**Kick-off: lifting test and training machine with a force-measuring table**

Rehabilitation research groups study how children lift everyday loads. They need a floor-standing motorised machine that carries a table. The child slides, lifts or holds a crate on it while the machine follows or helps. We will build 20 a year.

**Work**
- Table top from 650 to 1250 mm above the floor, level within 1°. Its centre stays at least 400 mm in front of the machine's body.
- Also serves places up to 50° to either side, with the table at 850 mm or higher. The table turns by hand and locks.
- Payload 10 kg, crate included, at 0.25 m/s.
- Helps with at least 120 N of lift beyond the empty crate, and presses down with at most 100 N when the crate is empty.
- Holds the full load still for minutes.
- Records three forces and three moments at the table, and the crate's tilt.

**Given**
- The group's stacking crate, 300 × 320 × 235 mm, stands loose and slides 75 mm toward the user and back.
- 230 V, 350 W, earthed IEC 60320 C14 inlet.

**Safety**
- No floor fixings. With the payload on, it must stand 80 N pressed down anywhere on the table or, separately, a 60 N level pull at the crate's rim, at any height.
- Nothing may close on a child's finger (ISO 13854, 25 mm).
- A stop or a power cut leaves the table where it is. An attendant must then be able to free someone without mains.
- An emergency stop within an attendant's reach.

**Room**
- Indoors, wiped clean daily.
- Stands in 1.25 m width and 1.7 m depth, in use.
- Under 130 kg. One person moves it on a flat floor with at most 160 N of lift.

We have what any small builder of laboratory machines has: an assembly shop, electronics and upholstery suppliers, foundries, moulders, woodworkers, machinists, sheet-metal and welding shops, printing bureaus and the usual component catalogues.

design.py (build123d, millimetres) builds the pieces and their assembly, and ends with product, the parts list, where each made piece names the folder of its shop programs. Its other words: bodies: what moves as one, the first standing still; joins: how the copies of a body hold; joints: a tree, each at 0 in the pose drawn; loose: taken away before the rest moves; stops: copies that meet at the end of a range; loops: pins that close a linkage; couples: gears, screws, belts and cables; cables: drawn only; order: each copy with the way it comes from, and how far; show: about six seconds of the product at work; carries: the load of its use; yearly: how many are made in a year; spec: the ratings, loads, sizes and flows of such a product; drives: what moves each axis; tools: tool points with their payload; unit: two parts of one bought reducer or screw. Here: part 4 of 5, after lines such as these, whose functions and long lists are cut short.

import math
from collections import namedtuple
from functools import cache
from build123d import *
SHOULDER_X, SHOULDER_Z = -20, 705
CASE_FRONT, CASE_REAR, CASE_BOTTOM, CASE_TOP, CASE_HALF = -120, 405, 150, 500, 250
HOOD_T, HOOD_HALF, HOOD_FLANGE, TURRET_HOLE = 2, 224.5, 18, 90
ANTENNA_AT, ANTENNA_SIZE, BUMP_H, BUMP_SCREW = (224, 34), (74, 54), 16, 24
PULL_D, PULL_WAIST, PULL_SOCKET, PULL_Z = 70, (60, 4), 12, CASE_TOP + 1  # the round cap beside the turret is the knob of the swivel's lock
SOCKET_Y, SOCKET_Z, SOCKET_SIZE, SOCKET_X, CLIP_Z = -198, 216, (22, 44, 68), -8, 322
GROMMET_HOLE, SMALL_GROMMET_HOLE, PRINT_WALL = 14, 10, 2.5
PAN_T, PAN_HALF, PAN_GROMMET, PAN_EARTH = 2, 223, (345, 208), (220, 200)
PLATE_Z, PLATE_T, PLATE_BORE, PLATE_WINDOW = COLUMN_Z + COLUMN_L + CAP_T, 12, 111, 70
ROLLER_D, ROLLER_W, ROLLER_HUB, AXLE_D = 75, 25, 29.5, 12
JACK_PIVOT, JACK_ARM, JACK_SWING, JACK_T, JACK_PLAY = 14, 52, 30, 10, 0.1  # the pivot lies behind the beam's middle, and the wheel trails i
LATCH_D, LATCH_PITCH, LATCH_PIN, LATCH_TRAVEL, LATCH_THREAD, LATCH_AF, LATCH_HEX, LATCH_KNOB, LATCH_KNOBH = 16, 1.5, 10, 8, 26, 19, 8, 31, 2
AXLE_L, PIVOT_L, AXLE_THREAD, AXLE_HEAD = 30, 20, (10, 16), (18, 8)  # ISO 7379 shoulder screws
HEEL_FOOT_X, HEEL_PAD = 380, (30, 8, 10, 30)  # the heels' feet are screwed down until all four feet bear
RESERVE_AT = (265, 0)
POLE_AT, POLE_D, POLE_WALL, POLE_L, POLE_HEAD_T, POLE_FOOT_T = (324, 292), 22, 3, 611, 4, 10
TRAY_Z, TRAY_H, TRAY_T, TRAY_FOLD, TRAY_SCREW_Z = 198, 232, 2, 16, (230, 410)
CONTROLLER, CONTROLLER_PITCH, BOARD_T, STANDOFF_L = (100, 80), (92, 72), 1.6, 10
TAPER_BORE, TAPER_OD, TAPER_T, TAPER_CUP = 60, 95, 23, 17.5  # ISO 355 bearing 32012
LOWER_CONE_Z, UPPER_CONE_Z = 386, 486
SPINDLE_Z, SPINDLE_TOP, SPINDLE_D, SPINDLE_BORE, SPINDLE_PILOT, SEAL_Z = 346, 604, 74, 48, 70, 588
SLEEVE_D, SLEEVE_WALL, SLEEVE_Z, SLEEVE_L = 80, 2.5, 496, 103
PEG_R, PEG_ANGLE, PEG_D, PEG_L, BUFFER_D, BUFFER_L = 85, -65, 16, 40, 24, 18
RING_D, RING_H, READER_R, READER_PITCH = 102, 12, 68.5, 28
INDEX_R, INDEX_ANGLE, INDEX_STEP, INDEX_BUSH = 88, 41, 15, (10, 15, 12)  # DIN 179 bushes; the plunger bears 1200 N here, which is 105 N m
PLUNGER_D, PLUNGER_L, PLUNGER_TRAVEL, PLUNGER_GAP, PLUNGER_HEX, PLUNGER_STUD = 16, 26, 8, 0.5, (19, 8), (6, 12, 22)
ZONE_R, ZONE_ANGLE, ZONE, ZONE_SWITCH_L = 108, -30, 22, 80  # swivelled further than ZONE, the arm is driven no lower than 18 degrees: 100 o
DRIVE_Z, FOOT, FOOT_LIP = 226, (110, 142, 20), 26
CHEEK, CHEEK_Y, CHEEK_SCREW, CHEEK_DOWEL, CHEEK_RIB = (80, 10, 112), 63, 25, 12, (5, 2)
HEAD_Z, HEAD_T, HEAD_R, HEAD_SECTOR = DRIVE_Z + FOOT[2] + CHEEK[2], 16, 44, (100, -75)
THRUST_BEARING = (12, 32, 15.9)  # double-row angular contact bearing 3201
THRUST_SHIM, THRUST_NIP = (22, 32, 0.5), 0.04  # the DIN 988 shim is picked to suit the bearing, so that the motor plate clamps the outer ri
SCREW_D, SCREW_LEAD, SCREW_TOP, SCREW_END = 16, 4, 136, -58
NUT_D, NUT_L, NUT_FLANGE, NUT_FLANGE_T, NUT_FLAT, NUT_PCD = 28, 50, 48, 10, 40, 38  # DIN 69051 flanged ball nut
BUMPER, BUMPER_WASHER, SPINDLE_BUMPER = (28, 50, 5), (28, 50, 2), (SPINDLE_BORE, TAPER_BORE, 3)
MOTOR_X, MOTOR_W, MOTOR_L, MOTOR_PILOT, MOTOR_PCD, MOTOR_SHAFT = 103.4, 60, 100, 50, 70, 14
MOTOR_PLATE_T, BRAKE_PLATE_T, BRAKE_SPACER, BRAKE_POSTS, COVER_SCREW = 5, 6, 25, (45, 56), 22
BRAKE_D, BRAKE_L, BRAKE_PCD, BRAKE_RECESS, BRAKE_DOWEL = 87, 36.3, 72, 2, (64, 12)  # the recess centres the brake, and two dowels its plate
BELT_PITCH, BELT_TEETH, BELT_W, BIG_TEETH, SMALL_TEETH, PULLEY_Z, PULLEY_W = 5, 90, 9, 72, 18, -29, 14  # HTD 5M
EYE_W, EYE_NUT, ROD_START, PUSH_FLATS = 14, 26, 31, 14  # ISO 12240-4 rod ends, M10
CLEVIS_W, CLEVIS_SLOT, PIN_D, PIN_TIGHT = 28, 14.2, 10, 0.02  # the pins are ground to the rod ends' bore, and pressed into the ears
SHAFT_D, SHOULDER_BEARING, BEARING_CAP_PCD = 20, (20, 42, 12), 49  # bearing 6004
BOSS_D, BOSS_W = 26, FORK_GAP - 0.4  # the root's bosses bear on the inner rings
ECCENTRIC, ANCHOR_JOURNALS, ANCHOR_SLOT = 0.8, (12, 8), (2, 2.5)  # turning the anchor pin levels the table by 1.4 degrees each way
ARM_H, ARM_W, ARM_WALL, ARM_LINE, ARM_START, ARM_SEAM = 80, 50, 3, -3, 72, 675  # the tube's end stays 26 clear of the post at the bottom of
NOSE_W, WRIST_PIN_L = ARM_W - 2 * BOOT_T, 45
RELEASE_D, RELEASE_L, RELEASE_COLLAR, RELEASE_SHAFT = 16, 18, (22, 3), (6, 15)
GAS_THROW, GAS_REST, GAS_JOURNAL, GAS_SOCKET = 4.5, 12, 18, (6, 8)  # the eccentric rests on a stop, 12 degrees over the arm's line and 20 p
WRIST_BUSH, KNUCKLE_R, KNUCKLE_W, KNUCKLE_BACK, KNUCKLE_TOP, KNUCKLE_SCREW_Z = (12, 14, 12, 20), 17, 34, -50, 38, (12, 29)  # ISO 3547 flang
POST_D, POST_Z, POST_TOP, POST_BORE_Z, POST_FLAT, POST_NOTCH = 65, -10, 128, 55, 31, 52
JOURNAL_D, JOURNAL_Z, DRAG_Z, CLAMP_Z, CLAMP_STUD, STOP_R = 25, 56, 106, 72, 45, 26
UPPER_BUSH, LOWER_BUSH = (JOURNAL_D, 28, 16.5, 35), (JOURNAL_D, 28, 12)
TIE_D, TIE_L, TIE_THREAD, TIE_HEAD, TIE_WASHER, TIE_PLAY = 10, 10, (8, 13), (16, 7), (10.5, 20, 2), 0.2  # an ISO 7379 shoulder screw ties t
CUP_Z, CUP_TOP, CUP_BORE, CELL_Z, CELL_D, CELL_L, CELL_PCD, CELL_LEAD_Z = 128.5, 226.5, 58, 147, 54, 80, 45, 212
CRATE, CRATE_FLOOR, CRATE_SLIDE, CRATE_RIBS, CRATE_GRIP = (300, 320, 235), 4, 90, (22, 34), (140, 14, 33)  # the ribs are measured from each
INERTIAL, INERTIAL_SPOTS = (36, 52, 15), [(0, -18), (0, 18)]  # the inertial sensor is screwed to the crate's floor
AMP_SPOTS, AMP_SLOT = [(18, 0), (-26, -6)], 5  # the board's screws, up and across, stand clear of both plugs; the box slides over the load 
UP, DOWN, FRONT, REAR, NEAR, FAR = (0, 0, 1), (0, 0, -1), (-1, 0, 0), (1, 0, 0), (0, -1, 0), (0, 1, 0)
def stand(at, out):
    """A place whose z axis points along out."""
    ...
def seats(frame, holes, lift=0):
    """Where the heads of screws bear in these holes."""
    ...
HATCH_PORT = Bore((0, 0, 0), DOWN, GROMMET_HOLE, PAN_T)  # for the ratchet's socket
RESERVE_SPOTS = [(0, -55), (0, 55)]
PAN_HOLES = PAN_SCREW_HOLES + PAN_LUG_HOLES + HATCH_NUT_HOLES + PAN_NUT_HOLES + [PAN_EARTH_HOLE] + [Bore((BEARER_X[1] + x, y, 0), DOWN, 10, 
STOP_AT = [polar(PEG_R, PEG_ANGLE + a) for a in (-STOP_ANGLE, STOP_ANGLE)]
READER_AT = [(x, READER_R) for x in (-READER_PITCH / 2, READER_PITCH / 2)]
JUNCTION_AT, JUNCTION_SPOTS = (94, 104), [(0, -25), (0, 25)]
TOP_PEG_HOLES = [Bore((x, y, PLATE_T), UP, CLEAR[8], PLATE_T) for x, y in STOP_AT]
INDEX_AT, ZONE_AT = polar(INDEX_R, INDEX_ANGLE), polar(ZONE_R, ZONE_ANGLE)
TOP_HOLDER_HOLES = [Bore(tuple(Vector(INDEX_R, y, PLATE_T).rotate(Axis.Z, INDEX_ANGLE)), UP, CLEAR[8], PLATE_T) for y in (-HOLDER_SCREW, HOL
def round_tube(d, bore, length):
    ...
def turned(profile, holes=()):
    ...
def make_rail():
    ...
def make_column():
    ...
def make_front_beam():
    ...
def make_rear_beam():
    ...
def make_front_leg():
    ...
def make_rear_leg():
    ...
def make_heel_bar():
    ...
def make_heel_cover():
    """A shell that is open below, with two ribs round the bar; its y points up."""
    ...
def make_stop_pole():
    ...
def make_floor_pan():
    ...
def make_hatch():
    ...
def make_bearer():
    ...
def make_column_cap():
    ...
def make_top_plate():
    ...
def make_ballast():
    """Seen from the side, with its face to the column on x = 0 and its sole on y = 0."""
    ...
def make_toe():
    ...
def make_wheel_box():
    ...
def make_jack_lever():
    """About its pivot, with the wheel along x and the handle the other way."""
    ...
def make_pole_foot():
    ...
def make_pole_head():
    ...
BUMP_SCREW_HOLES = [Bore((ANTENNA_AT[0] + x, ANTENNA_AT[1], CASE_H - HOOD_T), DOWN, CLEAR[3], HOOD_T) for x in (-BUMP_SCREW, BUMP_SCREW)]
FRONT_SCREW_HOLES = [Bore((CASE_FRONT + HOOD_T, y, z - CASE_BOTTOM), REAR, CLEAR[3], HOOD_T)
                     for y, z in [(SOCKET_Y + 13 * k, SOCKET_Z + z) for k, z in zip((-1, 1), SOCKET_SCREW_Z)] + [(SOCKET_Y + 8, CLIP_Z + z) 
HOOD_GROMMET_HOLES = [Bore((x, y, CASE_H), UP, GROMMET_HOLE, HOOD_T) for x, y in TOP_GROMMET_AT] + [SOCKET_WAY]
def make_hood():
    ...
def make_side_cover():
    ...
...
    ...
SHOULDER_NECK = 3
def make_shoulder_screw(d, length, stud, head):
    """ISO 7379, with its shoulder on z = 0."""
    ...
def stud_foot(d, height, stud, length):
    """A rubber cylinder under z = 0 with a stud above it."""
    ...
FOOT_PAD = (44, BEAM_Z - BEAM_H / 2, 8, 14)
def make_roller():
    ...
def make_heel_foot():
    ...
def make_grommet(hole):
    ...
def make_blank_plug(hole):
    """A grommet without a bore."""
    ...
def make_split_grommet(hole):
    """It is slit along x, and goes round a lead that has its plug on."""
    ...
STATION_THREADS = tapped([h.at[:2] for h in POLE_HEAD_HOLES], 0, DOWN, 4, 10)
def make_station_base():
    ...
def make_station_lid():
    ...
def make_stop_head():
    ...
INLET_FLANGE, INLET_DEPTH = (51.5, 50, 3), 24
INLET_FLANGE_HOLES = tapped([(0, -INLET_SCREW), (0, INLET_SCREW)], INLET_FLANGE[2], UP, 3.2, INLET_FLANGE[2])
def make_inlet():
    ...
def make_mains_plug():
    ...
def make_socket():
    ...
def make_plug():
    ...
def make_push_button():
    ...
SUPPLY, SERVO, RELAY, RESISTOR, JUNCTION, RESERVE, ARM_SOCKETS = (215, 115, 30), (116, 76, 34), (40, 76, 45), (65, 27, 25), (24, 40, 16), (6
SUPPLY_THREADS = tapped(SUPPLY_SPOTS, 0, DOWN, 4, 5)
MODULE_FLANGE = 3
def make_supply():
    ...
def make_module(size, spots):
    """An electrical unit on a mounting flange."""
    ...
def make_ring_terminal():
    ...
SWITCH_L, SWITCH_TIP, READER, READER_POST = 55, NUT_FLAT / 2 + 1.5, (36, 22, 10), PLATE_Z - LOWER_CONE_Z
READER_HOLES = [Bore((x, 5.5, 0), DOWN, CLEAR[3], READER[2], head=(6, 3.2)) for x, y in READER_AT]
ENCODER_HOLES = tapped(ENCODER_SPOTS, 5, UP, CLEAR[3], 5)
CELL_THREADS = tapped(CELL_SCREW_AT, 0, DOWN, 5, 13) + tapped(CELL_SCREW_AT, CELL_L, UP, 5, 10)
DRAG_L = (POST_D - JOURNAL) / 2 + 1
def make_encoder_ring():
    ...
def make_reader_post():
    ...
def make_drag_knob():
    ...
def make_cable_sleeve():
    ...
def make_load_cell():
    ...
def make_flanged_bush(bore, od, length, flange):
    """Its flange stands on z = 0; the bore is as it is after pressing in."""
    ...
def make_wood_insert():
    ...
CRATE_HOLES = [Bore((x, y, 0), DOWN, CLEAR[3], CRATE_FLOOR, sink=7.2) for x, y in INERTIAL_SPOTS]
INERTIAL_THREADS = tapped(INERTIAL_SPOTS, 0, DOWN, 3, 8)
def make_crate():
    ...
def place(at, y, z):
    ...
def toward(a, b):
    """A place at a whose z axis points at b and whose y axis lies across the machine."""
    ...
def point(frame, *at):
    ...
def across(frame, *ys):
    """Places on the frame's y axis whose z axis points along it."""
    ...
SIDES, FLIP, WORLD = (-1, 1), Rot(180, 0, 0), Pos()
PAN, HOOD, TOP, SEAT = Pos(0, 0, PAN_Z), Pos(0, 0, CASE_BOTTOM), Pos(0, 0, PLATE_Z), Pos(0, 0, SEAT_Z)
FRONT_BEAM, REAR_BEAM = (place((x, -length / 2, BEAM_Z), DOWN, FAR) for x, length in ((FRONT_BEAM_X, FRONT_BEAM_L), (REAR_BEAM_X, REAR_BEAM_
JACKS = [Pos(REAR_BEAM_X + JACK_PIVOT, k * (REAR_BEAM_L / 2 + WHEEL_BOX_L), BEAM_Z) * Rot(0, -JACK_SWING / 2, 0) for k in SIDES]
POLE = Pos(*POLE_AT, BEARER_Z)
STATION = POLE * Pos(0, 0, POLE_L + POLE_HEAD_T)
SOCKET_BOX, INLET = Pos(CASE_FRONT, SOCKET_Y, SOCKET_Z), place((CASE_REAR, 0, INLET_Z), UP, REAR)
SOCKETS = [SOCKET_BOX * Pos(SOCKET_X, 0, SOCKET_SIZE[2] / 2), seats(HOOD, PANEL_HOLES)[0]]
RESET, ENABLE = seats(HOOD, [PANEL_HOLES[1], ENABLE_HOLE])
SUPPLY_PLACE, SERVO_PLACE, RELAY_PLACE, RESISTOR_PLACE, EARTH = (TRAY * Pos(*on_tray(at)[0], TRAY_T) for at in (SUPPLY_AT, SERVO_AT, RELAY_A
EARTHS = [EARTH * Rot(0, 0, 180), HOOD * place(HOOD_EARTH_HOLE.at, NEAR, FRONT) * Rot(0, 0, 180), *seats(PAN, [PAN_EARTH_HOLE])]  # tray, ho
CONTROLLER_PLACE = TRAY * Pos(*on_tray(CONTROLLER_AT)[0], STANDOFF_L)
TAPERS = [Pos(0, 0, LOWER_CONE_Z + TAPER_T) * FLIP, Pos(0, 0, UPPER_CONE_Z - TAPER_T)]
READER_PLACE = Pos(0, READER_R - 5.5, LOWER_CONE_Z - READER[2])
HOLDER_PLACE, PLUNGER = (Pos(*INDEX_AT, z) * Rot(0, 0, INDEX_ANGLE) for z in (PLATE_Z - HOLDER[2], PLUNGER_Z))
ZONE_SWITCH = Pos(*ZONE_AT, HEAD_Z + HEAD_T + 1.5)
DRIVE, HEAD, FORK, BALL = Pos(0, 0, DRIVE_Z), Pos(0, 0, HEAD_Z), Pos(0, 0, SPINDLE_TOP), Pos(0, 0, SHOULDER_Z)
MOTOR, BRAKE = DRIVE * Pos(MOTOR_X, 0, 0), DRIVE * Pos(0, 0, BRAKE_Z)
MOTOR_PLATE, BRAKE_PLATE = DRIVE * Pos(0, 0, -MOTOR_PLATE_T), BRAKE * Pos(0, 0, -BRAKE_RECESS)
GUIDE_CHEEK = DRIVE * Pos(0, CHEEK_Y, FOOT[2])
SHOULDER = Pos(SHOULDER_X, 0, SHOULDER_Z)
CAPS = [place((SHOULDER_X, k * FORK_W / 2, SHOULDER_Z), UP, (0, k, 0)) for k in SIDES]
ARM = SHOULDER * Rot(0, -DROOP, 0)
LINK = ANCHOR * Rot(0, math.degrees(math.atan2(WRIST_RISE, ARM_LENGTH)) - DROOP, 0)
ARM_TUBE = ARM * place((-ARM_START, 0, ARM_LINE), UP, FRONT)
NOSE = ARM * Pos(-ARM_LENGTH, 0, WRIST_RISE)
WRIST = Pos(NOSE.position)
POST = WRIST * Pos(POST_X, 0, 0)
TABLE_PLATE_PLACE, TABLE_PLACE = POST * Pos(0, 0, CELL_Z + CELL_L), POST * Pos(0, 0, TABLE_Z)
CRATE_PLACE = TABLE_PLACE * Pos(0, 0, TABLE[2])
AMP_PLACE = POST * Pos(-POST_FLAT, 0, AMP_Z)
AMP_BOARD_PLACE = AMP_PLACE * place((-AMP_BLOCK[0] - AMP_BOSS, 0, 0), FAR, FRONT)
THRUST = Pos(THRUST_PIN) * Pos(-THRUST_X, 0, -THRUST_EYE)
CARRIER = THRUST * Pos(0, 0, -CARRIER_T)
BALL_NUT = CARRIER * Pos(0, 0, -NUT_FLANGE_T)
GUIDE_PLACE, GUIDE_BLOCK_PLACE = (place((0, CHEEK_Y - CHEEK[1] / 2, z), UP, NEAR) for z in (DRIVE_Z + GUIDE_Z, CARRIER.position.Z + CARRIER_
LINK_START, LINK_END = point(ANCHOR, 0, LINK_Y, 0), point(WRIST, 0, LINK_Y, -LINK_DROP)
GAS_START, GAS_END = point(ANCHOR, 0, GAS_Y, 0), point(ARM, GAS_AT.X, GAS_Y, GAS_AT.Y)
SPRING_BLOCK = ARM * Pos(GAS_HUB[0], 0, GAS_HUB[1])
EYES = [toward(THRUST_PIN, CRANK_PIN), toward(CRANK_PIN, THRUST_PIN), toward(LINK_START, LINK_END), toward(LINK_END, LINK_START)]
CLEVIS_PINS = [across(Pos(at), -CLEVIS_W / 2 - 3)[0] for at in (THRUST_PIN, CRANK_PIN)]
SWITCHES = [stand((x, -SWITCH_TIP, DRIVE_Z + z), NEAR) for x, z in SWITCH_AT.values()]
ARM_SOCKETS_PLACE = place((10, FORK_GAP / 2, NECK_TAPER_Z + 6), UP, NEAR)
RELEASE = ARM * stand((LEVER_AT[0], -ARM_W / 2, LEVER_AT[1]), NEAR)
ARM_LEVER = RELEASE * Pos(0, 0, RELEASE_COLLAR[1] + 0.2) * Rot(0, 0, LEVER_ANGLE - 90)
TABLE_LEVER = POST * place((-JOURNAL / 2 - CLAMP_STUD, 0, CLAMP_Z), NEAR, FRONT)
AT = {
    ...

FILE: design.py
    "Cap screw": seats(HOOD, BUMP_SCREW_HOLES + FRONT_SCREW_HOLES),
    "Grommet": seats(HOOD, HOOD_GROMMET_HOLES) + seats(PAN, PAN_HOLES[-1:]),
    "Inlet screw": seats(INLET, INLET_FLANGE_HOLES),
    "Socket": SOCKETS,
    "Socket nut": [at * FLIP * Pos(0, 0, HOOD_T) for at in SOCKETS],
    "Plug": SOCKETS,
    "Tray screw": seats(TRAY, TRAY_SCREW_HOLES),
    "Supply screw": seats(TRAY, TRAY_SUPPLY_HOLES),
    "Tray nut": seats(TRAY, TRAY_NUT_HOLES),
    "Module screw": [at * FLIP * Pos(0, 0, TRAY_T + MODULE_FLANGE) for at in seats(TRAY, TRAY_NUT_HOLES)],
    **{name: EARTHS for name in ("Earth stud", "Earth terminal", "Earth washer", "Earth nut")},
    "Board standoff": [TRAY * Pos(x, y, 0) for x, y in STANDOFF_AT],
    "Board screw": [TRAY * Pos(x, y, STANDOFF_L + BOARD_T) for x, y in STANDOFF_AT],
    "Seat bolt": seats(SEAT, SEAT_BOLT_HOLES),
    "Turret bearing cup": TAPERS,
    "Turret bearing cone": TAPERS,
    "Holder screw": seats(TOP, TOP_HOLDER_HOLES),
    "Index bush": seats(HEAD, INDEX_HOLES, -INDEX_BUSH[2]),
    "Stop peg": [HEAD * Pos(*polar(PEG_R, PEG_ANGLE), HEAD_T), *[TOP * Pos(x, y, 0) * FLIP for x, y in STOP_AT]],
    "Peg screw": seats(HEAD, [HEAD_PEG_HOLE]) + seats(TOP, TOP_PEG_HOLES),
    "Reader post": [TOP * Pos(x, y, 0) for x, y in READER_AT],
    "Reader screw": seats(READER_PLACE, READER_HOLES),
    "Collar screw": seats(Pos(0, 0, UPPER_CONE_Z), COLLAR_HOLES),
    "Head screw": seats(HEAD, HEAD_SCREW_HOLES),
    "Foot screw": seats(DRIVE, FOOT_SCREW_HOLES),
    "Cheek dowel": seats(GUIDE_CHEEK, CHEEK_DOWEL_HOLES, -9),
    "Brake dowel": [DRIVE * Pos(x, y, BRAKE_DOWEL[1]) * FLIP for x, y in BRAKE_DOWEL_AT],
    "Guide screw": seats(GUIDE_PLACE, GUIDE_RAIL_HOLES),
    "Carrier screw": seats(CARRIER, CARRIER_SCREW_HOLES),
    "Ball nut screw": seats(BALL_NUT, NUT_HOLES),
    "Limit switch": SWITCHES,
    "Switch nut": [at * Pos(0, 0, CHEEK_Y - SWITCH_TIP + k * CHEEK[1] / 2) * Rot(90 - 90 * k, 0, 0) for at in SWITCHES for k in SIDES] + [TOP * Pos(*ZONE_AT) * FLIP, TOP * Pos(*ZONE_AT, PLATE_T)],
    "Motor plate screw": seats(MOTOR_PLATE, MOTOR_PLATE_SCREW_HOLES),
    "Motor washer": [MOTOR_PLATE * Pos(x, y, 0) * FLIP for x, y in MOTOR_SCREW_AT],
    "Motor screw": [MOTOR_PLATE * Pos(x, y, -WASHERS[5][2]) * FLIP for x, y in MOTOR_SCREW_AT],
    "Screw key": [DRIVE * Pos(SCREW_STUB / 2 - SCREW_KEY[2], 0, z) for z in (PULLEY_KEY_Z, BRAKE_KEY_Z)],
    "Pulley set screw": [seats(at * Pos(0, 0, PULLEY_Z), pulley_thread(bore))[0] for at, bore in ((DRIVE, SCREW_STUB), (MOTOR, MOTOR_SHAFT))],
    "Brake spacer": [BRAKE * Pos(x, y, BRAKE_PLATE_T) for x, y in BRAKE_POST_AT],
    "Brake post screw": seats(BRAKE_PLATE, BRAKE_POST_HOLES),
    "Brake screw": seats(BRAKE, BRAKE_HOLES),
    "Rod end": EYES,
    "Rod end ball": EYES,
    "Jam nut": [at * Pos(0, 0, EYE_NUT) for at in EYES],
    "Clevis pin": CLEVIS_PINS,
    "Circlip": [at * Pos(0, 0, z) * Rot(0, 0, 180) for at in CLEVIS_PINS for z in (2, CLEVIS_W + 3)] + [DRIVE * Pos(0, 0, BRAKE_CLIP_Z + 0.1)],
    "Fork screw": seats(FORK, FORK_SCREW_HOLES),
    "Shoulder bearing outer": across(SHOULDER, -BEARING_Y, BOSS_W / 2),
    "Shoulder bearing inner": across(SHOULDER, -BEARING_Y, BOSS_W / 2),
    "Bearing cap screw": [seat for at in CAPS for seat in seats(at, BEARING_CAP_HOLES)],
    "Encoder screw": seats(CAPS[1] * Pos(0, 0, 10), ENCODER_HOLES),
    "Ball half screw": seats(BALL, BALL_LUG_HOLES),
    "Arm screw": seats(ARM_TUBE, TUBE_ROOT_HOLES + TUBE_GAS_HOLES),
    "Nose screw": seats(ARM_TUBE, TUBE_NOSE_HOLES),
    "Wrist bush": [WRIST * stand((0, k * KNUCKLE_W / 2, 0), (0, k, 0)) for k in SIDES],
    "Post screw": seats(POST, POST_SCREW_HOLES),
    "Amplifier block screw": seats(AMP_PLACE, AMP_BLOCK_SCREW_HOLES),
    "Amplifier board screw": [AMP_BOARD_PLACE * Pos(x, y, BOARD_T) for x, y in AMP_SPOTS],
    "Amplifier box screw": seats(POST, AMP_BOX_SCREW_HOLES),
    "Load cell screw": seats(POST, CUP_SCREW_HOLES, -0.1),
    "Table plate screw": seats(TABLE_PLATE_PLACE, TABLE_CELL_HOLES, -0.1),
    "Table insert": seats(TABLE_PLACE, TABLE_HOLES),
    "Table screw": seats(TABLE_PLATE_PLACE, TABLE_SCREW_HOLES),
    "Inertial sensor screw": seats(CRATE_PLACE, CRATE_HOLES, -0.25),
}

if __name__ == "__main__":
    assembly = Compound(children=[
        PAN * make_floor_pan(),  # Floor pan-1
        *[at * make_bearer() for at in AT["Bearer"]],  # Bearer
        *[at * make_rail() for at in AT["Rail"]],  # Rail
        *[at * make_column() for at in AT["Column"]],  # Column
        *[at * make_column_cap() for at in AT["Column cap"]],  # Column cap
        *[at * make_front_leg() for at in AT["Front leg"]],  # Front leg
        *[at * make_rear_leg() for at in AT["Rear leg"]],  # Rear leg
        FRONT_BEAM * make_front_beam(),  # Front beam-1
        REAR_BEAM * make_rear_beam(),  # Rear beam-1
        *[at * make_heel_bar() for at in AT["Heel bar"]],  # Heel bar
        *[at * make_heel_cover() for at in AT["Heel cover"]],  # Heel cover
        *[at * make_heel_foot() for at in AT["Heel foot"]],  # Heel foot
        *[at * make_toe() for at in AT["Toe"]],  # Toe
        *[at * make_wheel_box() for at in AT["Wheel box"]],  # Wheel box
        *[at * stud_foot(*FOOT_PAD) for at in AT["Rubber foot"]],  # Rubber foot
        *[at * make_roller() for at in AT["Roller"]],  # Roller
        *[at * make_shoulder_screw(AXLE_D, AXLE_L, AXLE_THREAD, AXLE_HEAD) for at in AT["Roller axle"]],  # Roller axle
        *[at * standard("Axle washer") for at in AT["Axle washer"]],  # Axle washer
        *[at * make_jack_lever() for at in AT["Jack lever"]],  # Jack lever
        *[at * make_shoulder_screw(AXLE_D, PIVOT_L, AXLE_THREAD, AXLE_HEAD) for at in AT["Jack pivot"]],  # Jack pivot
        *[at * standard("Jack stop pin") for at in AT["Jack stop pin"]],  # Jack stop pin
        *[at * make_latch_body() for at in AT["Jack latch body"]],  # Jack latch body
        *[at * make_latch_plunger() for at in AT["Jack latch pin"]],  # Jack latch pin
        *[at * standard("Jack latch nut") for at in AT["Jack latch nut"]],  # Jack latch nut
        *[at * standard("Plug screw") for at in AT["Plug screw"]],  # Plug screw
        *[at * make_ballast() for at in AT["Ballast"]],  # Ballast
        *[at * standard("Ballast bolt") for at in AT["Ballast bolt"]],  # Ballast bolt
        TOP * make_top_plate(),  # Top plate-1
        *[at * standard("Top plate bolt") for at in AT["Top plate bolt"]],  # Top plate bolt
        TOP * Pos(*JUNCTION_AT, PLATE_T) * make_module(JUNCTION, JUNCTION_SPOTS),  # Loom junction-1
        *[at * standard("Junction screw") for at in AT["Junction screw"]],  # Junction screw
        Pos(*RESERVE_AT, CASE_BOTTOM) * make_module(RESERVE, RESERVE_SPOTS),  # Reserve supply-1
        *[at * standard("Pan nut") for at in AT["Pan nut"]],  # Pan nut
        *[at * standard("Reserve screw") for at in AT["Reserve screw"]],  # Reserve screw
        POLE * Pos(0, 0, -POLE_FOOT_T) * make_pole_foot(),  # Pole foot-1
        POLE * make_stop_pole(),  # Stop pole-1
        POLE * Pos(0, 0, POLE_L) * make_pole_head(),  # Pole head-1
        *[at * standard("Pole bolt") for at in AT["Pole bolt"]],  # Pole bolt
        STATION * make_station_base(),  # Stop station base-1
        STATION * make_station_lid(),  # Stop station lid-1
        STATION * make_stop_head(),  # Stop button-1
        *[at * standard("Stop station screw") for at in AT["Stop station screw"]],  # Stop station screw
        HOOD * make_hood(),  # Hood-1
        PAN * Pos(0, 0, -PAN_T) * make_hatch(),  # Hatch-1
        *[at * standard("Hatch nut") for at in AT["Hatch nut"]],  # Hatch nut
        *[at * standard("Hatch screw") for at in AT["Hatch screw"]],  # Hatch screw
        seats(PAN * Pos(0, 0, -PAN_T), [HATCH_PORT])[0] * make_blank_plug(GROMMET_HOLE),  # Hatch plug-1
        *[at * standard("Hood nut") for at in AT["Hood nut"]],  # Hood nut
        *[at * standard("Hood screw") for at in AT["Hood screw"]],  # Hood screw
        *[at * make_side_cover() for at in AT["Side cover"]],  # Side cover
        *[at * make_cover_lug() for at in AT["Cover lug"]],  # Cover lug
        *[at * standard("Lug insert") for at in AT["Lug insert"]],  # Lug insert
        *[at * standard("Cover screw") for at in AT["Cover screw"]],  # Cover screw
        Pos(*ANTENNA_AT, CASE_TOP) * make_antenna_cap(),  # Antenna cap-1
        Pos(ANTENNA_AT[0], ANTENNA_AT[1] - 14, CASE_TOP) * block((30, 14, 8), 1),  # Receiver-1
        SOCKET_BOX * make_socket_box(),  # Socket box-1
        Pos(CASE_FRONT, SOCKET_Y, CLIP_Z) * make_cable_clip(),  # Cable clip-1
        *[at * standard("Cap screw") for at in AT["Cap screw"]],  # Cap screw
        *[at * make_grommet(GROMMET_HOLE) for at in AT["Grommet"]],  # Grommet

        INLET * make_inlet(),  # Mains inlet-1
        INLET * Pos(-10, 0, INLET_FLANGE[2]) * make_mains_plug(),  # Mains plug-1
        *[at * standard("Inlet screw") for at in AT["Inlet screw"]],  # Inlet screw
        *[at * make_socket() for at in AT["Socket"]],  # Socket
        *[at * nut(10, 13, 2.5) for at in AT["Socket nut"]],  # Socket nut
        *[at * make_plug() for at in AT["Plug"]],  # Plug
        RESET * make_push_button(),  # Reset button-1
        RESET * FLIP * Pos(0, 0, HOOD_T) * nut(12, 14, 2.5),  # Reset button nut-1
        ENABLE * make_push_button(),  # Enable button-1
        ENABLE * FLIP * Pos(0, 0, HOOD_T) * nut(12, 14, 2.5),  # Enable button nut-1
        TRAY * make_tray(),  # Tray-1
        *[at * standard("Tray screw") for at in AT["Tray screw"]],  # Tray screw
        SUPPLY_PLACE * make_supply(),  # Power supply-1
        *[at * standard("Supply screw") for at in AT["Supply screw"]],  # Supply screw
        SERVO_PLACE * make_module(SERVO, SERVO_SPOTS),  # Servo drive-1
        RELAY_PLACE * make_module(RELAY, RELAY_SPOTS),  # Safety relay-1
        RESISTOR_PLACE * make_module(RESISTOR, RESISTOR_SPOTS),  # Braking resistor-1
        *[at * standard("Tray nut") for at in AT["Tray nut"]],  # Tray nut
        *[at * standard("Module screw") for at in AT["Module screw"]],  # Module screw
        *[at * standard("Board standoff") for at in AT["Board standoff"]],  # Board standoff
        CONTROLLER_PLACE * make_controller_board(),  # Controller board-1
        *[at * standard("Board screw") for at in AT["Board screw"]],  # Board screw
        *[at * Pos(0, 0, -TRAY_T) * standard("Earth stud") for at in AT["Earth stud"]],  # Earth stud
        *[at * make_ring_terminal() for at in AT["Earth terminal"]],  # Earth terminal
        *[at * Pos(0, 0, 0.8) * standard("Earth washer") for at in AT["Earth washer"]],  # Earth washer
        *[at * Pos(0, 0, 1.6) * standard("Earth nut") for at in AT["Earth nut"]],  # Earth nut
        SEAT * make_bearing_seat(),  # Bearing seat-1
        *[at * standard("Seat bolt") for at in AT["Seat bolt"]],  # Seat bolt
        *[at * make_taper_cup() for at in AT["Turret bearing cup"]],  # Turret bearing cup
        *[at * make_taper_cone() for at in AT["Turret bearing cone"]],  # Turret bearing cone
        HOLDER_PLACE * make_plunger_holder(),  # Plunger holder-1
        *[at * standard("Holder screw") for at in AT["Holder screw"]],  # Holder screw
        PLUNGER * make_plunger_body(),  # Index plunger body-1
        PLUNGER * make_plunger_pin(),  # Index plunger pin-1
        Pos(*INDEX_AT, PULL_ROD_Z) * make_pull_rod(),  # Pull rod-1
        Pos(*INDEX_AT, PULL_Z) * make_swivel_knob(),  # Swivel knob-1
        *[at * make_ring(INDEX_BUSH[0] + 0.02, *INDEX_BUSH[1:]) for at in AT["Index bush"]],  # Index bush
        ZONE_SWITCH * round_tube(8, 0, ZONE_SWITCH_L),  # Zone switch-1
        AT["Stop peg"][0] * Pos(0, 0, PEG_L - BUFFER_L) * make_ring(PEG_D - 0.5, BUFFER_D, BUFFER_L),  # Swivel buffer-1
        *[at * make_reader_post() for at in AT["Reader post"]],  # Reader post
        READER_PLACE * block(READER, 1.5, READER_HOLES),  # Swivel encoder reader-1
        *[at * standard("Reader screw") for at in AT["Reader screw"]],  # Reader screw
        Pos(0, 0, UPPER_CONE_Z) * make_turret_collar(),  # Turret collar-1
        *[at * standard("Collar screw") for at in AT["Collar screw"]],  # Collar screw
        Pos(0, 0, SLEEVE_Z) * make_turret_sleeve(),  # Turret sleeve-1
        Pos(0, 0, SPINDLE_Z) * make_spindle(),  # Spindle-1
        HEAD * make_cable_duct(),  # Cable duct-1
        seats(HEAD, [HEAD_CABLE_HOLE])[0] * make_cable_sleeve(),  # Cable sleeve-1
        Pos(0, 0, SPINDLE_Z) * FLIP * make_ring(*SPINDLE_BUMPER),  # Spindle bumper-1
        Pos(0, 0, SEAL_Z) * standard("Turret seal"),  # Turret seal-1
        Pos(0, 0, LOWER_CONE_Z + TAPER_T) * make_bearing_spacer(),  # Bearing spacer-1
        Pos(0, 0, LOWER_CONE_Z - RING_H) * make_encoder_ring(),  # Swivel encoder ring-1
        Pos(TAPER_BORE / 2 - SPINDLE_KEY[2], 0, KEY_Z) * make_key(*SPINDLE_KEY),  # Spindle key-1
        HEAD * make_drive_head(),  # Drive head-1
        HEAD * FLIP * make_locknut(*TURRET_NUT),  # Turret locknut-1
        *[at * make_stop_peg() for at in AT["Stop peg"]],  # Stop peg
        *[at * standard("Peg screw") for at in AT["Peg screw"]],  # Peg screw
        *[at * standard("Head screw") for at in AT["Head screw"]],  # Head screw
        GUIDE_CHEEK * make_guide_cheek(),  # Guide cheek-1
        *[at * standard("Cheek dowel") for at in AT["Cheek dowel"]],  # Cheek dowel
        DRIVE * Pos(0, -CHEEK_Y, FOOT[2]) * make_switch_cheek(),  # Switch cheek-1
        DRIVE * make_drive_foot(),  # Drive foot-1
        *[at * standard("Foot screw") for at in AT["Foot screw"]],  # Foot screw
        GUIDE_PLACE * make_guide_rail(),  # Guide rail-1
        GUIDE_BLOCK_PLACE * make_guide_block(),  # Guide block-1
        *[at * standard("Guide screw") for at in AT["Guide screw"]],  # Guide screw
        CARRIER * make_nut_carrier(),  # Nut carrier-1
        *[at * standard("Carrier screw") for at in AT["Carrier screw"]],  # Carrier screw
        DRIVE * make_ball_screw(),  # Ball screw-1
        BALL_NUT * make_ball_nut(),  # Ball nut-1
        THRUST * make_thrust_tube(),  # Thrust tube-1
        *[at * standard("Ball nut screw") for at in AT["Ball nut screw"]],  # Ball nut screw
        DRIVE * make_outer_ring(THRUST_BEARING),  # Screw bearing outer-1
        DRIVE * make_inner_ring(THRUST_BEARING),  # Screw bearing inner-1
        DRIVE * Pos(0, 0, THRUST_BEARING[2]) * make_ring(*THRUST_SHIM),  # Screw bearing shim-1
        DRIVE * FLIP * make_locknut(*SCREW_NUT),  # Screw locknut-1
        DRIVE * Pos(0, 0, FOOT[2]) * make_ring(*BUMPER),  # Stroke bumper-1
        DRIVE * Pos(0, 0, FOOT[2] + BUMPER[2]) * make_ring(*BUMPER_WASHER),  # Bumper washer-1
        *[at * round_tube(8, 0, SWITCH_L) for at in AT["Limit switch"]],  # Limit switch
        *[at * standard("Switch nut") for at in AT["Switch nut"]],  # Switch nut
        MOTOR_PLATE * make_motor_plate(),  # Motor plate-1
        *[at * standard("Motor plate screw") for at in AT["Motor plate screw"]],  # Motor plate screw
        MOTOR * make_motor_stator(),  # Motor stator-1
        MOTOR * make_motor_rotor(),  # Motor rotor-1
        *[at * standard("Motor washer") for at in AT["Motor washer"]],  # Motor washer
        *[at * standard("Motor screw") for at in AT["Motor screw"]],  # Motor screw
        MOTOR * Pos(MOTOR_SHAFT / 2 - MOTOR_KEY[2], 0, PULLEY_KEY_Z) * make_key(*MOTOR_KEY),  # Motor key-1
        *[at * make_key(*SCREW_KEY) for at in AT["Screw key"]],  # Screw key
        MOTOR * Pos(0, 0, PULLEY_Z) * make_motor_pulley(),  # Motor pulley-1
        DRIVE * Pos(0, 0, PULLEY_Z) * toothed_wheel(BIG_TEETH, SLIP_SLEEVE),  # Screw pulley-1
        DRIVE * Pos(0, 0, PULLEY_Z) * make_slip_hub(),  # Slip hub-1
        *[at * standard("Pulley set screw") for at in AT["Pulley set screw"]],  # Pulley set screw
        DRIVE * Pos(0, 0, PULLEY_KEY_Z) * make_belt(),  # Belt-1
        *[at * make_ring(5.3, 10, BRAKE_SPACER) for at in AT["Brake spacer"]],  # Brake spacer
        BRAKE_PLATE * make_brake_plate(),  # Brake plate-1
        *[at * standard("Brake dowel") for at in AT["Brake dowel"]],  # Brake dowel
        *[at * standard("Brake post screw") for at in AT["Brake post screw"]],  # Brake post screw
        BRAKE * make_brake_body(),  # Brake body-1
        BRAKE * make_brake_rotor(),  # Brake rotor-1
        *[at * standard("Brake screw") for at in AT["Brake screw"]],  # Brake screw
        *[at * make_rod_end() for at in AT["Rod end"]],  # Rod end
        *[at * make_rod_end_ball() for at in AT["Rod end ball"]],  # Rod end ball
        *[at * standard("Jam nut") for at in AT["Jam nut"]],  # Jam nut
        EYES[0] * Pos(0, 0, ROD_START) * Rot(0, 0, 30) * make_push_rod(),  # Push rod-1
        *[at * make_clevis_pin() for at in AT["Clevis pin"]],  # Clevis pin
        *[at * make_circlip() for at in AT["Circlip"]],  # Circlip
        FORK * make_fork(),  # Fork-1
        *[at * standard("Fork screw") for at in AT["Fork screw"]],  # Fork screw
        *[at * make_outer_ring(SHOULDER_BEARING) for at in AT["Shoulder bearing outer"]],  # Shoulder bearing outer
        *[at * make_inner_ring(SHOULDER_BEARING) for at in AT["Shoulder bearing inner"]],  # Shoulder bearing inner
        across(SHOULDER, -BEARING_Y)[0] * make_shoulder_shaft(),  # Shoulder shaft-1
        across(SHOULDER, BEARING_Y)[0] * make_locknut(*SHAFT_NUT),  # Shoulder locknut-1
        across(SHOULDER, SHAFT_L - BEARING_Y)[0] * standard("Encoder magnet"),  # Encoder magnet-1
        place(point(FORK, SHOULDER_X, -ANCHOR_L / 2, ANCHOR_Z), UP, FAR) * make_anchor_pin(),  # Anchor pin-1
        seats(FORK, [ANCHOR_LOCK], SHOULDER_X + (ANCHOR_JOURNALS[0] - ANCHOR_FIT) / 2 + 12)[0] * standard("Anchor set screw"),  # Anchor set screw-1
        LINK * make_slot_guard(),  # Slot guard-1
        ARM_SOCKETS_PLACE * block(ARM_SOCKETS, 1),  # Arm socket block-1
        CAPS[0] * make_bearing_cap(),  # Bearing cap-1
        CAPS[1] * make_encoder_cup(),  # Encoder cup-1
        *[at * standard("Bearing cap screw") for at in AT["Bearing cap screw"]],  # Bearing cap screw
        CAPS[1] * Pos(0, 0, 10) * turned([(0, 0), (34, 0), (34, 5, 0.5), (0, 5)], ENCODER_HOLES),  # Shoulder encoder-1
        *[at * standard("Encoder screw") for at in AT["Encoder screw"]],  # Encoder screw
        BALL * make_near_ball_half(),  # Near ball half-1
        BALL * make_far_ball_half(),  # Far ball half-1
        *[at * standard("Ball half screw") for at in AT["Ball half screw"]],  # Ball half screw
        seats(BALL, BALL_NECK_HOLES)[0] * standard("Neck screw"),  # Neck screw-1
        ARM * make_arm_root(),  # Arm root-1
        ARM * make_arm_collar(),  # Arm collar-1
        seats(ARM, ARM_COLLAR_HOLES)[0] * standard("Arm collar screw"),  # Arm collar screw-1
        ARM_TUBE * make_arm_tube(),  # Arm tube-1
        *[at * standard("Arm screw") for at in AT["Arm screw"]],  # Arm screw
        NOSE * make_nose(),  # Nose-1
        NOSE * make_nose_boot(),  # Nose boot-1
        *[at * standard("Nose screw") for at in AT["Nose screw"]],  # Nose screw
        RELEASE * make_release_switch(),  # Release switch-1
        RELEASE * FLIP * Pos(0, 0, ARM_WALL) * nut(RELEASE_D, 19, 3),  # Release switch nut-1
        ARM_LEVER * make_arm_lever(),  # Arm lever-1
        SPRING_BLOCK * make_spring_block(),  # Spring block-1
        SPRING_BLOCK * Rot(0, -GAS_REST, 0) * place((0, -GAS_PIN_L / 2, 0), DOWN, FAR) * make_spring_pin(),  # Spring pin-1
        toward(GAS_START, GAS_END) * make_gas_rod(),  # Gas spring rod-1
        toward(GAS_END, GAS_START) * make_gas_tube(),  # Gas spring tube-1
        EYES[2] * Pos(0, 0, ROD_START) * make_levelling_rod(),  # Levelling rod-1
        WRIST * make_knuckle(),  # Knuckle-1
        *[at * make_flanged_bush(*WRIST_BUSH) for at in AT["Wrist bush"]],  # Wrist bush
        across(WRIST, -WRIST_PIN_L / 2)[0] * turned(dowel(WRIST_BUSH[0], WRIST_PIN_L)),  # Wrist pin-1
        across(Pos(LINK_END), EYE_W / 2)[0] * standard("Eye screw"),  # Eye screw-1
        POST * make_post(),  # Post-1
        *[at * standard("Post screw") for at in AT["Post screw"]],  # Post screw
        POST * Pos(0, 0, POST_TOP - 1) * make_flanged_bush(*UPPER_BUSH),  # Upper bush-1
        POST * Pos(0, 0, POST_BORE_Z) * make_ring(*LOWER_BUSH),  # Lower bush-1
        POST * stand((JOURNAL / 2 + DRAG_L, 0, DRAG_Z), REAR) * make_drag_knob(),  # Drag knob-1
        TABLE_LEVER * make_table_lever(),  # Table lever-1
        AMP_PLACE * make_amplifier_block(),  # Amplifier block-1
        *[at * standard("Amplifier block screw") for at in AT["Amplifier block screw"]],  # Amplifier block screw
        AMP_BOARD_PLACE * make_amplifier_board(),  # Amplifier board-1
        *[at * standard("Amplifier board screw") for at in AT["Amplifier board screw"]],  # Amplifier board screw
        POST * make_amplifier_box(),  # Amplifier box-1
        seats(POST, [AMP_GROMMET])[0] * make_split_grommet(SMALL_GROMMET_HOLE),  # Small grommet-1
        *[at * standard("Amplifier box screw") for at in AT["Amplifier box screw"]],  # Amplifier box screw
        POST * make_table_spindle(),  # Table spindle-1
        POST * Pos(0, 0, JOURNAL_Z) * FLIP * make_shoulder_screw(TIE_D, TIE_L, TIE_THREAD, TIE_HEAD),  # Table tie screw-1
        POST * Pos(0, 0, JOURNAL_Z - TIE_L) * make_ring(*TIE_WASHER),  # Table thrust washer-1
        POST * Pos(STOP_R, 0, CUP_Z - 5) * turned(dowel(5, 16)),  # Table stop pin-1
        POST * Pos(0, 0, CELL_Z) * make_load_cell(),  # Load cell-1
        *[at * standard("Load cell screw") for at in AT["Load cell screw"]],  # Load cell screw
        TABLE_PLATE_PLACE * make_table_plate(),  # Table plate-1
        *[at * standard("Table plate screw") for at in AT["Table plate screw"]],  # Table plate screw
        TABLE_PLACE * make_table(),  # Table-1
        *[at * make_wood_insert() for at in AT["Table insert"]],  # Table insert
        *[at * standard("Table screw") for at in AT["Table screw"]],  # Table screw
        CRATE_PLACE * make_crate(),  # Crate-1
        CRATE_PLACE * Pos(0, 0, CRATE_FLOOR) * block(INERTIAL, 5, INERTIAL_THREADS),  # Inertial sensor-1
        *[at * standard("Inertial sensor screw") for at in AT["Inertial sensor screw"]],  # Inertial sensor screw
    ])


# ================================================================ product
def each(*names):
    return [f"{name}-{k + 1}" for name in names for k in range(len(AT.get(name, [0])))]


def some(name, *numbers):
    return [f"{name}-{k}" for k in numbers]


def xyz(at):
    return [round(v, 3) for v in at]


def heading(frame, way):
    return xyz(point(frame, *way) - frame.position)


def put(copies, way=UP, travel=100, frame=WORLD):
    return {"put": [copies] if isinstance(copies, str) else copies, "from": heading(frame, way), "travel": travel}


def drive_in(name, *numbers, travel=30):
    """A step for each set of these screws that go in the same way."""
    ways = {}
    for k in numbers or range(1, len(AT[name]) + 1):
        ways.setdefault(tuple(heading(AT[name][k - 1], UP)), []).append(f"{name}-{k}")
    return [put(copies, way, travel) for way, copies in ways.items()]


def group(name, first, *steps):
    return {"group": name, "steps": [{"put": [first] if isinstance(first, str) else first}, *steps]}


def earth(k):
    """The steps that fit an earth stud and its terminal."""
    at = EARTHS[k - 1]
    return [put(f"Earth stud-{k}", DOWN, 20, at), *[put(f"Earth {part}-{k}", UP, 20, at) for part in ("terminal", "washer", "nut")]]


def wheel(k, side, way):
    """The steps that build a wheel on its jack, and plug it into the rear beam."""
    jack = group(f"{side} jack", f"Jack lever-{k}", put(f"Jack latch nut-{k}", way), put([f"Jack latch body-{k}", f"Jack latch pin-{k}"], way), *[put(f"{name}-{k}", way) for name in ("Axle washer", "Roller", "Roller axle")])
    return [group(f"{side} wheel", f"Wheel box-{k}", put(f"Jack stop pin-{k}", way), jack, put(f"@{side} jack", way), put(f"Jack pivot-{k}", way)), put(f"@{side} wheel", way)]


def hinge(name, on, moves, at, axis, **more):
    return {"name": name, "type": "hinge", "on": on, "moves": moves, "at": xyz(at), "axis": xyz(axis), **more}


def jack_joints(k, side, way):
    return [hinge(f"{side} jack", "base", f"{side} jack", JACKS[k - 1].position, FAR, range=[0, JACK_SWING], holds_by=[f"Jack latch pin-{k}", f"Wheel box-{k}"], after={f"{side} latch": LATCH_TRAVEL}),
            {"name": f"{side} latch", "type": "slide", "on": f"{side} jack", "moves": f"{side} latch", "at": xyz(AT["Jack latch pin"][k - 1].position), "axis": way, "range": [0, LATCH_TRAVEL]},
            hinge(f"{side} roller", f"{side} jack", f"{side} roller", AT["Roller"][k - 1].position, FAR)]


def run(body, frame, *spots):
    """Points of a cable on one body: x, y, z and the way it runs there."""
    return [[body, xyz(point(frame, *spot[:3])), heading(frame, Vector(spot[3]).normalized())] for spot in spots]


def cable(d, *runs, finish="black rubber"):
    return {"d": d, "finish": finish, "through": [spot for spots in runs for spot in spots]}


WHITE, STEEL, ALLOY = "#eeeae0 paint", "mild steel S235", "aluminium 6061-T6"
MADE = [
    (STEEL, WHITE, "Floor pan, Bearer, Rail, Column, Column cap, Front leg, Rear leg, Front beam, Rear beam, Heel bar, Pole foot, Stop pole, Pole head"),
    (STEEL, "dark grey paint", "Ballast"),
    (STEEL, "zinc steel", "Motor plate, Brake plate"),
    ("galvanised steel DX51D", "zinc steel", "Tray"),
    ("steel C45", "blackened steel", "Spindle, Bearing spacer, Stop peg, Thrust tube, Push rod"),
    ("stainless steel 303", "stainless steel", "Shoulder shaft, Pull rod"),  # the shaft holds the encoder's magnet, and must not short its field
    ("alloy steel 42CrMo4", "blackened steel", "Clevis pin, Anchor pin, Spring pin"),
    ("aluminium 5052-H32", WHITE, "Hood, Hatch"),
    ("aluminium 6063-T6", WHITE, "Arm tube, Turret sleeve"),
    (ALLOY, WHITE, "Toe, Wheel box, Jack lever, Turret collar, Nose, Post, Table spindle"),
    (ALLOY, "aluminium", "Top plate, Plunger holder, Bearing seat, Drive head, Drive foot, Guide cheek, Switch cheek, Nut carrier, Bearing cap, Encoder cup, Levelling rod, Spring block, Amplifier block, Table plate"),
    ("aluminium 7075-T6", "aluminium", "Fork, Arm root"),
    ("aluminium 7075-T6", WHITE, "Knuckle"),
    ("ABS V0", "#eeeae0 plastic", "Side cover"),  # a wall of the mains housing
    ("ABS", "#eeeae0 plastic", "Cover lug"),
    ("PA12", WHITE, "Swivel knob, Antenna cap, Socket box, Cable clip, Near ball half, Far ball half, Arm collar, Slot guard, Amplifier box"),
    ("PA12", "black paint", "Heel cover"),
    ("PA12", "white plastic", "Cable duct"),
    ("rubber EPDM", "#eeeae0 rubber", "Nose boot"),
    ("plywood", "teak", "Table"),
    ("FR4", "green plastic", "Controller board, Amplifier board")]


def unit(name, material, finish, grams, *tapped_holes, **more):
    return {"bought": name, "material": material, "finish": finish, "grams": grams, **({"threads": list(tapped_holes)} if tapped_holes else {}), **more}


TAPER, SCREW_BEARING, BALL_SCREW = "taper roller bearing 32012, 60 x 95 x 23", "double-row angular contact ball bearing 3201-2RS C2, 12 x 32 x 15.9", "ball screw and preloaded nut 16 x 4, thread 120 long, ends machined, 13.5 kN"
SERVO_MOTOR, SPRING_BRAKE = "brushless servo motor 24 V 200 W, 0.64 N m, 3000 rpm, 60 flange, 17-bit encoder", "spring-applied holding brake 6 N m, 24 V 20 W, bore 10, 87 x 36.3"
PROFILE_RAIL, ROD_END = "profile rail and carriage miniature 15, standard, 100 long, 4.61 kN", "male rod end ISO 12240-4 series K, M10, bore 10, PTFE lined, 14 kN"
GAS_SPRING, STOP_STATION = "gas spring with eyes 10/22, stroke 50, length 343, 1100 N", "emergency stop station 72 x 72, 40 mm head, 2 NC"
RING_ENCODER, PANEL_SOCKET, PUSH_BUTTON = "magnetic encoder ring and reader 102, bore 60, absolute 18 bit, 5 V", "circular connector M8 A, 4 pins, panel, 30 V, 3 A", "panel push button 12 mm, momentary, 2 A"
INDEX_PLUNGER, RELEASE_SWITCH = "index plunger M16x1.5, pin 10, travel 8, no rest position, threaded end M6", "spring-return lever switch 16 mm, lever 80 mm, 1 NO, 24 V 3 A"
JACK_LATCH, SLIP_PULLEY = "index plunger M16x1.5, pin 10, travel 8, no rest position", "friction slip hub 0.5 to 3 N m, bore 10, keyway, with timing pulley HTD 5M, 72 teeth, 9 mm belt"
BOUGHT = {
    "Heel foot": unit("levelling foot M10 x 30 with hexagon socket, fixed rubber base 30 x 8, 150 kg", "rubber on a steel plate", "black rubber", 30, thread(HEEL_PAD[2], 0, HEEL_PAD[3])),
    "Rubber foot": unit("rubber foot with stud 44 x 10, M8 x 14, 90 kg", "rubber on a steel plate", "black rubber", 40, thread(FOOT_PAD[2], 0, FOOT_PAD[3])),
    "Roller": unit("polyamide wheel with polyurethane tread 75 x 25, hub 29.5, plain bore 12, 100 kg", "PA6", "grey plastic", 95),
    "Roller axle": unit("shoulder screw 12 x 30, M10, ISO 7379, 12.9", "alloy steel 12.9", "blackened steel", 50, thread(AXLE_THREAD[0], -SHOULDER_NECK, -AXLE_THREAD[1])),
    "Jack pivot": unit("shoulder screw 12 x 20, M10, ISO 7379, 12.9", "alloy steel 12.9", "blackened steel", 41, thread(AXLE_THREAD[0], -SHOULDER_NECK, -AXLE_THREAD[1])),
    "Jack latch body": unit(JACK_LATCH, "zinc steel", "zinc steel", 38, thread(LATCH_D, -1, -LATCH_THREAD)),
    "Jack latch pin": unit(JACK_LATCH, "steel pin, blackened, with a pa6 knob", "black", 38),
    "Stop station base": unit(STOP_STATION, "ABS", "black plastic", 60, *threads(STATION_THREADS)),
    "Stop station lid": unit(STOP_STATION, "ABS", "#e8c400 plastic", 75),
    "Stop button": unit(STOP_STATION, "PA6", "#d02020 plastic", 14),
    "Receiver": unit("2.4 GHz sensor receiver module with antenna, 5 V 0.2 W", "ABS", "black plastic", 6),
    "Grommet": unit("rubber grommet for a 14 mm hole, 14 x 10, 2 mm panel", "rubber", "black rubber", 0.8, flexible=True),
    "Small grommet": unit("split rubber grommet for a 10 mm hole, 10 x 6, 2 mm panel", "rubber", "black rubber", 0.5, flexible=True),
    "Hatch plug": unit("rubber blanking plug for a 14 mm hole, 2 mm panel", "rubber", "black rubber", 1.1, flexible=True),
    "Loom junction": unit("sensor junction box with spring terminals, 24 x 40 x 16, 30 V", "PA6", "grey plastic", 18),
    "Mains inlet": unit("mains entry module IEC 60320 C14, 250 V 10 A, two-pole switch, fuse T4A", "PA6", "black plastic", 30),
    "Mains plug": unit("IEC C13 connector of the earthed mains cord, 250 V 10 A", "PVC", "black plastic", 30),
    "Socket": unit(PANEL_SOCKET, "brass", "nickel", 8, thread(10, 0, -12, pitch=0.75), thread(8, 3, 9, pitch=1)),
    "Socket nut": unit(PANEL_SOCKET, "brass", "nickel", 1.5, thread(10, 0, 2.5, False, 0.75)),
    "Plug": unit("circular connector M8 A, 4 pins, moulded cable plug, 30 V, 3 A", "TPU", "light grey plastic", 6, thread(8, 3, 9, False, 1)),
    **{f"{name} button": unit(PUSH_BUTTON, "stainless steel", "stainless steel", 9, thread(12, 0, -12, pitch=0.75)) for name in ("Reset", "Enable")},
    **{f"{name} button nut": unit(PUSH_BUTTON, "brass", "nickel", 1.5, thread(12, 0, 2.5, False, 0.75)) for name in ("Reset", "Enable")},
    "Power supply": unit("enclosed power supply 230 V to 24 V 350 W, 14.6 A, 215 x 115 x 30", "aluminium", "aluminium", 760, *threads(SUPPLY_THREADS)),
    "Servo drive": unit("servo drive 24 V, 10 A at most, own current limit each way, RS-485, limit inputs, ready contact, brake chopper, dynamic brake", "aluminium", "black paint", 300),
    "Safety relay": unit("emergency stop safety relay module 24 V 2 W, two channels, contacts 16 A", "PA6", "yellow plastic", 190),
    "Braking resistor": unit("aluminium-housed braking resistor 4.7 ohm 100 W", "aluminium", "brass", 115),
    "Reserve supply": unit("supercapacitor buffer module 24 V 2 A, 1 kJ, with charger and fuse", "aluminium", "grey paint", 340),
    "Earth terminal": unit("ring terminal M4, 1.5 mm2", "copper", "tin", 1),
    "Turret bearing cup": unit(TAPER, "bearing steel 100Cr6", "ground steel", 190),
    "Turret bearing cone": unit(TAPER, "bearing steel 100Cr6", "ground steel", 400),

    "Index plunger body": unit(INDEX_PLUNGER, "steel", "zinc steel", 38, thread(PLUNGER_D, -1, -PLUNGER_L)),
    "Index plunger pin": unit(INDEX_PLUNGER, "hardened steel", "blackened steel", 30, thread(*PLUNGER_STUD)),
    "Index bush": unit("drill bush DIN 179, hardened, 10 x 15 x 12", "bearing steel", "ground steel", 9),
    "Zone switch": unit("inductive proximity switch M8 x 1, 80 long, 24 V, PNP, normally open, 2 mm on all metals", "stainless steel", "stainless steel", 20, thread(8, 0, ZONE_SWITCH_L, pitch=1)),
    "Cable sleeve": unit("nylon flanged sleeve 9 x 11 x 19", "PA6", "white plastic", 1),
    "Arm socket block": unit("distribution block with four keyed 1.25 mm sockets, 16 x 20 x 8, 50 V 2 A", "PA6", "white plastic", 3),
    "Swivel buffer": unit("rubber buffer sleeve 24 x 18 for a 16 mm pin", "rubber", "black rubber", 6),
    "Stroke bumper": unit("polyurethane stop ring 28 x 50 x 5, 95 Shore A", "TPU", "black plastic", 8),
    "Bumper washer": unit("shim ring 28 x 50 x 2", "steel", "bright steel", 21),
    "Spindle bumper": unit("polyurethane stop ring 48 x 60 x 3, 70 Shore D", "TPU", "black plastic", 4),
    "Reader post": unit("brass pillar M3 x 50, male and female, 5.5 across flats", "brass", "nickel", 10, thread(3, 0, 6), thread(3, -READER_POST, 8 - READER_POST, False)),
    "Swivel encoder reader": unit(RING_ENCODER, "zinc", "zinc", 32),
    "Swivel encoder ring": unit(RING_ENCODER, STEEL, "blackened steel", 370),
    "Spindle key": unit("parallel key DIN 6885 A 6 x 6 x 14", "steel C45", "bright steel", 3.6),
    "Motor key": unit("parallel key DIN 6885 A 5 x 5 x 14", "steel C45", "bright steel", 2.5),
    "Screw key": unit("parallel key DIN 6885 A 3 x 3 x 14", "steel C45", "bright steel", 0.9),
    "Turret locknut": unit("self-locking bearing nut KM12, M60 x 2", "steel", "bright steel", 170, thread(TURRET_NUT[0], 0, TURRET_NUT[3], False, 2)),
    "Shoulder locknut": unit("self-locking bearing nut KM4, M20 x 1", "steel", "bright steel", 19, thread(SHAFT_NUT[0], 0, SHAFT_NUT[3], False, 1)),
    "Screw locknut": unit("self-locking bearing nut M12 x 1, 22 x 8", "steel", "bright steel", 14, thread(SCREW_NUT[0], 0, SCREW_NUT[3], False, 1)),
    "Guide rail": unit(PROFILE_RAIL, "bearing steel", "ground steel", 106),
    "Guide block": unit(PROFILE_RAIL, "bearing steel", "ground steel", 59, *threads(GUIDE_BLOCK_THREADS)),
    "Ball screw": unit(BALL_SCREW, "bearing steel", "bright steel", 230, thread(SCREW_D, THRUST_BEARING[2], SCREW_TOP, pitch=SCREW_LEAD), thread(SCREW_NUT[0], 0.5, -SCREW_NUT[3] - 1, pitch=1)),
    "Ball nut": unit(BALL_SCREW, "bearing steel", "grey steel", 220, thread(SCREW_D, 0, NUT_L, False, SCREW_LEAD)),
    "Screw bearing outer": unit(SCREW_BEARING, "bearing steel", "ground steel", 40),
    "Screw bearing inner": unit(SCREW_BEARING, "bearing steel", "ground steel", 18),
    "Screw bearing shim": unit("shim ring 22 x 32 x 0.5, steel, DIN 988", "steel", "bright steel", 1.7),
    "Limit switch": unit("inductive proximity switch M8 x 1, 55 long, 24 V, PNP, normally closed, 2 mm on all metals", "stainless steel", "stainless steel", 15, thread(8, 0, SWITCH_L, pitch=1)),
    "Motor stator": unit(SERVO_MOTOR, "aluminium", "black paint", 800, *threads(MOTOR_THREADS)),
    "Motor rotor": unit(SERVO_MOTOR, "steel", "bright steel", 140),
    "Motor pulley": unit("timing pulley HTD 5M, 18 teeth, 9 mm belt, bore 14, keyway", ALLOY, "aluminium", 22, *threads(pulley_thread(MOTOR_SHAFT))),
    "Screw pulley": unit(SLIP_PULLEY, ALLOY, "aluminium", 355),
    "Slip hub": unit(SLIP_PULLEY, "steel", "blackened steel", 65, *threads(pulley_thread(SCREW_STUB, SLIP_HUB))),
    "Belt": unit("timing belt round-tooth 5 mm, 9 wide, endless, 450 long, 90 teeth", "rubber", "black rubber", 14, flexible=True),
    "Brake spacer": unit("aluminium round spacer M5 x 25, plain, outside 10", "aluminium", "aluminium", 3.8),
    "Brake body": unit(SPRING_BRAKE, STEEL, "zinc steel", 820),
    "Brake rotor": unit(SPRING_BRAKE, "steel hub, aluminium disc with linings", "black linings", 80),
    "Rod end": unit(ROD_END, "steel", "zinc steel", 37, thread(10, 19, EYE_STUD)),
    "Rod end ball": unit(ROD_END, "bearing steel", "chrome", 17),
    "Circlip": unit("shaft circlip DIN 471 10 x 1, groove 9.6 x 1.1", "spring steel", "blackened steel", 0.35, flexible=True),
    "Shoulder bearing outer": {"bought": "BEARING 6004"},
    "Shoulder bearing inner": {"bought": "BEARING 6004"},
    "Wrist bush": unit("flanged composite bush 12 x 14 x 12, flange 20", "steel, bronze and PTFE", "grey steel", 4.9),
    "Wrist pin": unit("dowel pin, hardened and ground, 12 h6 x 45", "bearing steel", "ground steel", 39.5),
    "Shoulder encoder": unit("on-axis absolute magnetic encoder module 34 x 5, 14 bit, RS-485, 5 V", "aluminium", "black paint", 10),
    "Release switch": unit(RELEASE_SWITCH, "brass", "nickel", 22, thread(RELEASE_D, 0, -RELEASE_L, pitch=1)),
    "Release switch nut": unit(RELEASE_SWITCH, "brass", "nickel", 3, thread(RELEASE_D, 0, 3, False, 1)),
    "Arm lever": unit(RELEASE_SWITCH, "PA6-GF30 on a steel shaft", "black plastic", 30),
    "Table lever": unit("adjustable clamping lever M8 x 45 with dog point 5.5 x 3, lever 80 mm", "PA6-GF30 on a steel stud", "black plastic", 62, thread(8, 0, -CLAMP_STUD)),
    "Table stop pin": unit("dowel ISO 8734, hardened, 5 x 16", "bearing steel", "ground steel", 2.4),
    "Gas spring rod": unit(GAS_SPRING, "steel C35", "chrome", 135),
    "Gas spring tube": unit(GAS_SPRING, STEEL, "black paint", 125),
    "Upper bush": unit("flanged composite bush 25 x 28 x 16.5, flange 35", "steel, bronze and PTFE", "grey steel", 19),
    "Lower bush": unit("wrapped composite bush 25 x 28 x 12", "steel, bronze and PTFE", "grey steel", 11),
    "Drag knob": unit("knurled screw M6 x 21 with nylon tip", "steel", "blackened steel", 12, thread(6, 0, 2 - DRAG_L)),
    "Table tie screw": unit("shoulder screw 10 x 10, M8, ISO 7379, 12.9", "alloy steel 12.9", "blackened steel", 20.4, thread(TIE_THREAD[0], -SHOULDER_NECK, -TIE_THREAD[1])),
    "Table thrust washer": unit("ptfe washer M10, 10.5 x 20 x 2", "PTFE", "white plastic", 1),
    "Load cell": unit("six-axis force and torque sensor 54 x 80, 1 kN, 60 N m, six bridges of 1 kohm, 5 V", "aluminium", "aluminium", 380, *threads(CELL_THREADS)),
    "Table insert": unit("screw-in insert for wood, M6 inside, 12 x 13", "zinc", "zinc", 3.5, thread(6, 0, -13, False), thread(12, 0, -13, pitch=-2.5)),
    "Crate": unit("stacking crate 300 x 320 x 235", "PP", "#0f4aa8 plastic", 1100, prop=True),  # its floor is drilled for the inertial sensor
    "Inertial sensor": unit("wireless inertial sensor 36 x 52 x 15, with its own protected cell", "ABS", "dark grey plastic", 20, *threads(INERTIAL_THREADS)),
}
PIECES = {name: {"folder": name.lower().replace(" ", "_"), "material": material, "finish": finish} for material, finish, names in MADE for name in names.split(", ")}
PIECES |= {name: {"bought": size} for name, size in STANDARD.items()} | BOUGHT

BODIES = {
    "base": ["Floor pan-1"],
    "turret": each("Spindle", "Cable duct", "Cable sleeve", "Spindle bumper", "Index bush", "Cheek dowel", "Brake dowel", "Bumper washer", "Anchor set screw", "Arm socket block",
                   "Turret bearing cone", "Turret seal", "Bearing spacer", "Swivel encoder ring", "Spindle key", "Drive head", "Turret locknut", "Swivel buffer", "Head screw", "Guide cheek", "Switch cheek",
                   "Drive foot", "Foot screw", "Guide rail", "Guide screw", "Screw bearing outer", "Screw bearing shim", "Stroke bumper", "Limit switch", "Motor plate", "Motor plate screw", "Motor stator", "Motor washer",
                   "Motor screw", "Belt", "Brake spacer", "Brake plate", "Brake post screw", "Brake body", "Brake screw", "Fork", "Fork screw", "Shoulder bearing outer", "Anchor pin", "Bearing cap",
                   "Encoder cup", "Bearing cap screw", "Shoulder encoder", "Encoder screw", "Near ball half", "Far ball half", "Ball half screw", "Neck screw") + ["Rod end ball-3", "Stop peg-1", "Peg screw-1", *each("Switch nut")[:-2]],
    "arm": each("Arm root", "Arm collar", "Arm collar screw", "Arm tube", "Arm screw", "Nose", "Nose boot", "Nose screw", "Release switch", "Release switch nut", "Spring block", "Spring pin", "Shoulder bearing inner",
                "Shoulder shaft", "Shoulder locknut", "Encoder magnet", "Wrist pin") + ["Rod end ball-2", "Clevis pin-2", "Circlip-3", "Circlip-4"],
    "wrist": each("Knuckle", "Wrist bush", "Eye screw", "Post", "Post screw", "Upper bush", "Lower bush", "Drag knob", "Amplifier block", "Amplifier block screw", "Amplifier board", "Amplifier board screw",
                  "Amplifier box", "Amplifier box screw") + ["Rod end ball-4", "Small grommet-1"],
    "table": each("Table spindle", "Table tie screw", "Table thrust washer", "Table stop pin", "Load cell", "Load cell screw", "Table plate", "Table plate screw", "Table", "Table insert", "Table screw"),
    "levelling rod": ["Levelling rod-1", "Slot guard-1", *some("Rod end", 3, 4), *some("Jam nut", 3, 4)],
    "push rod": ["Push rod-1", *some("Rod end", 1, 2), *some("Jam nut", 1, 2)],
    "carriage": each("Ball nut", "Nut carrier", "Carrier screw", "Guide block", "Thrust tube", "Ball nut screw") + ["Rod end ball-1", "Clevis pin-1", "Circlip-1", "Circlip-2"],
    "screw": each("Ball screw", "Screw bearing inner", "Screw locknut", "Screw key", "Screw pulley", "Slip hub", "Brake rotor") + ["Pulley set screw-1", "Circlip-5"],
    "rotor": each("Motor rotor", "Motor key", "Motor pulley") + ["Pulley set screw-2"],
    "gas rod": ["Gas spring rod-1"], "gas tube": ["Gas spring tube-1"], "arm lever": ["Arm lever-1"], "table lever": ["Table lever-1"],
    "swivel knob": each("Index plunger pin", "Pull rod", "Swivel knob"), "stop button": ["Stop button-1"], "crate": each("Crate", "Inertial sensor", "Inertial sensor screw")}
WHEEL_SIDES = ((1, "near", NEAR), (2, "far", FAR))
for k, side, _ in WHEEL_SIDES:
    BODIES |= {f"{side} jack": [f"{name}-{k}" for name in ("Jack lever", "Jack latch body", "Jack latch nut", "Axle washer", "Roller axle")], f"{side} latch": [f"Jack latch pin-{k}"], f"{side} roller": [f"Roller-{k}"]}
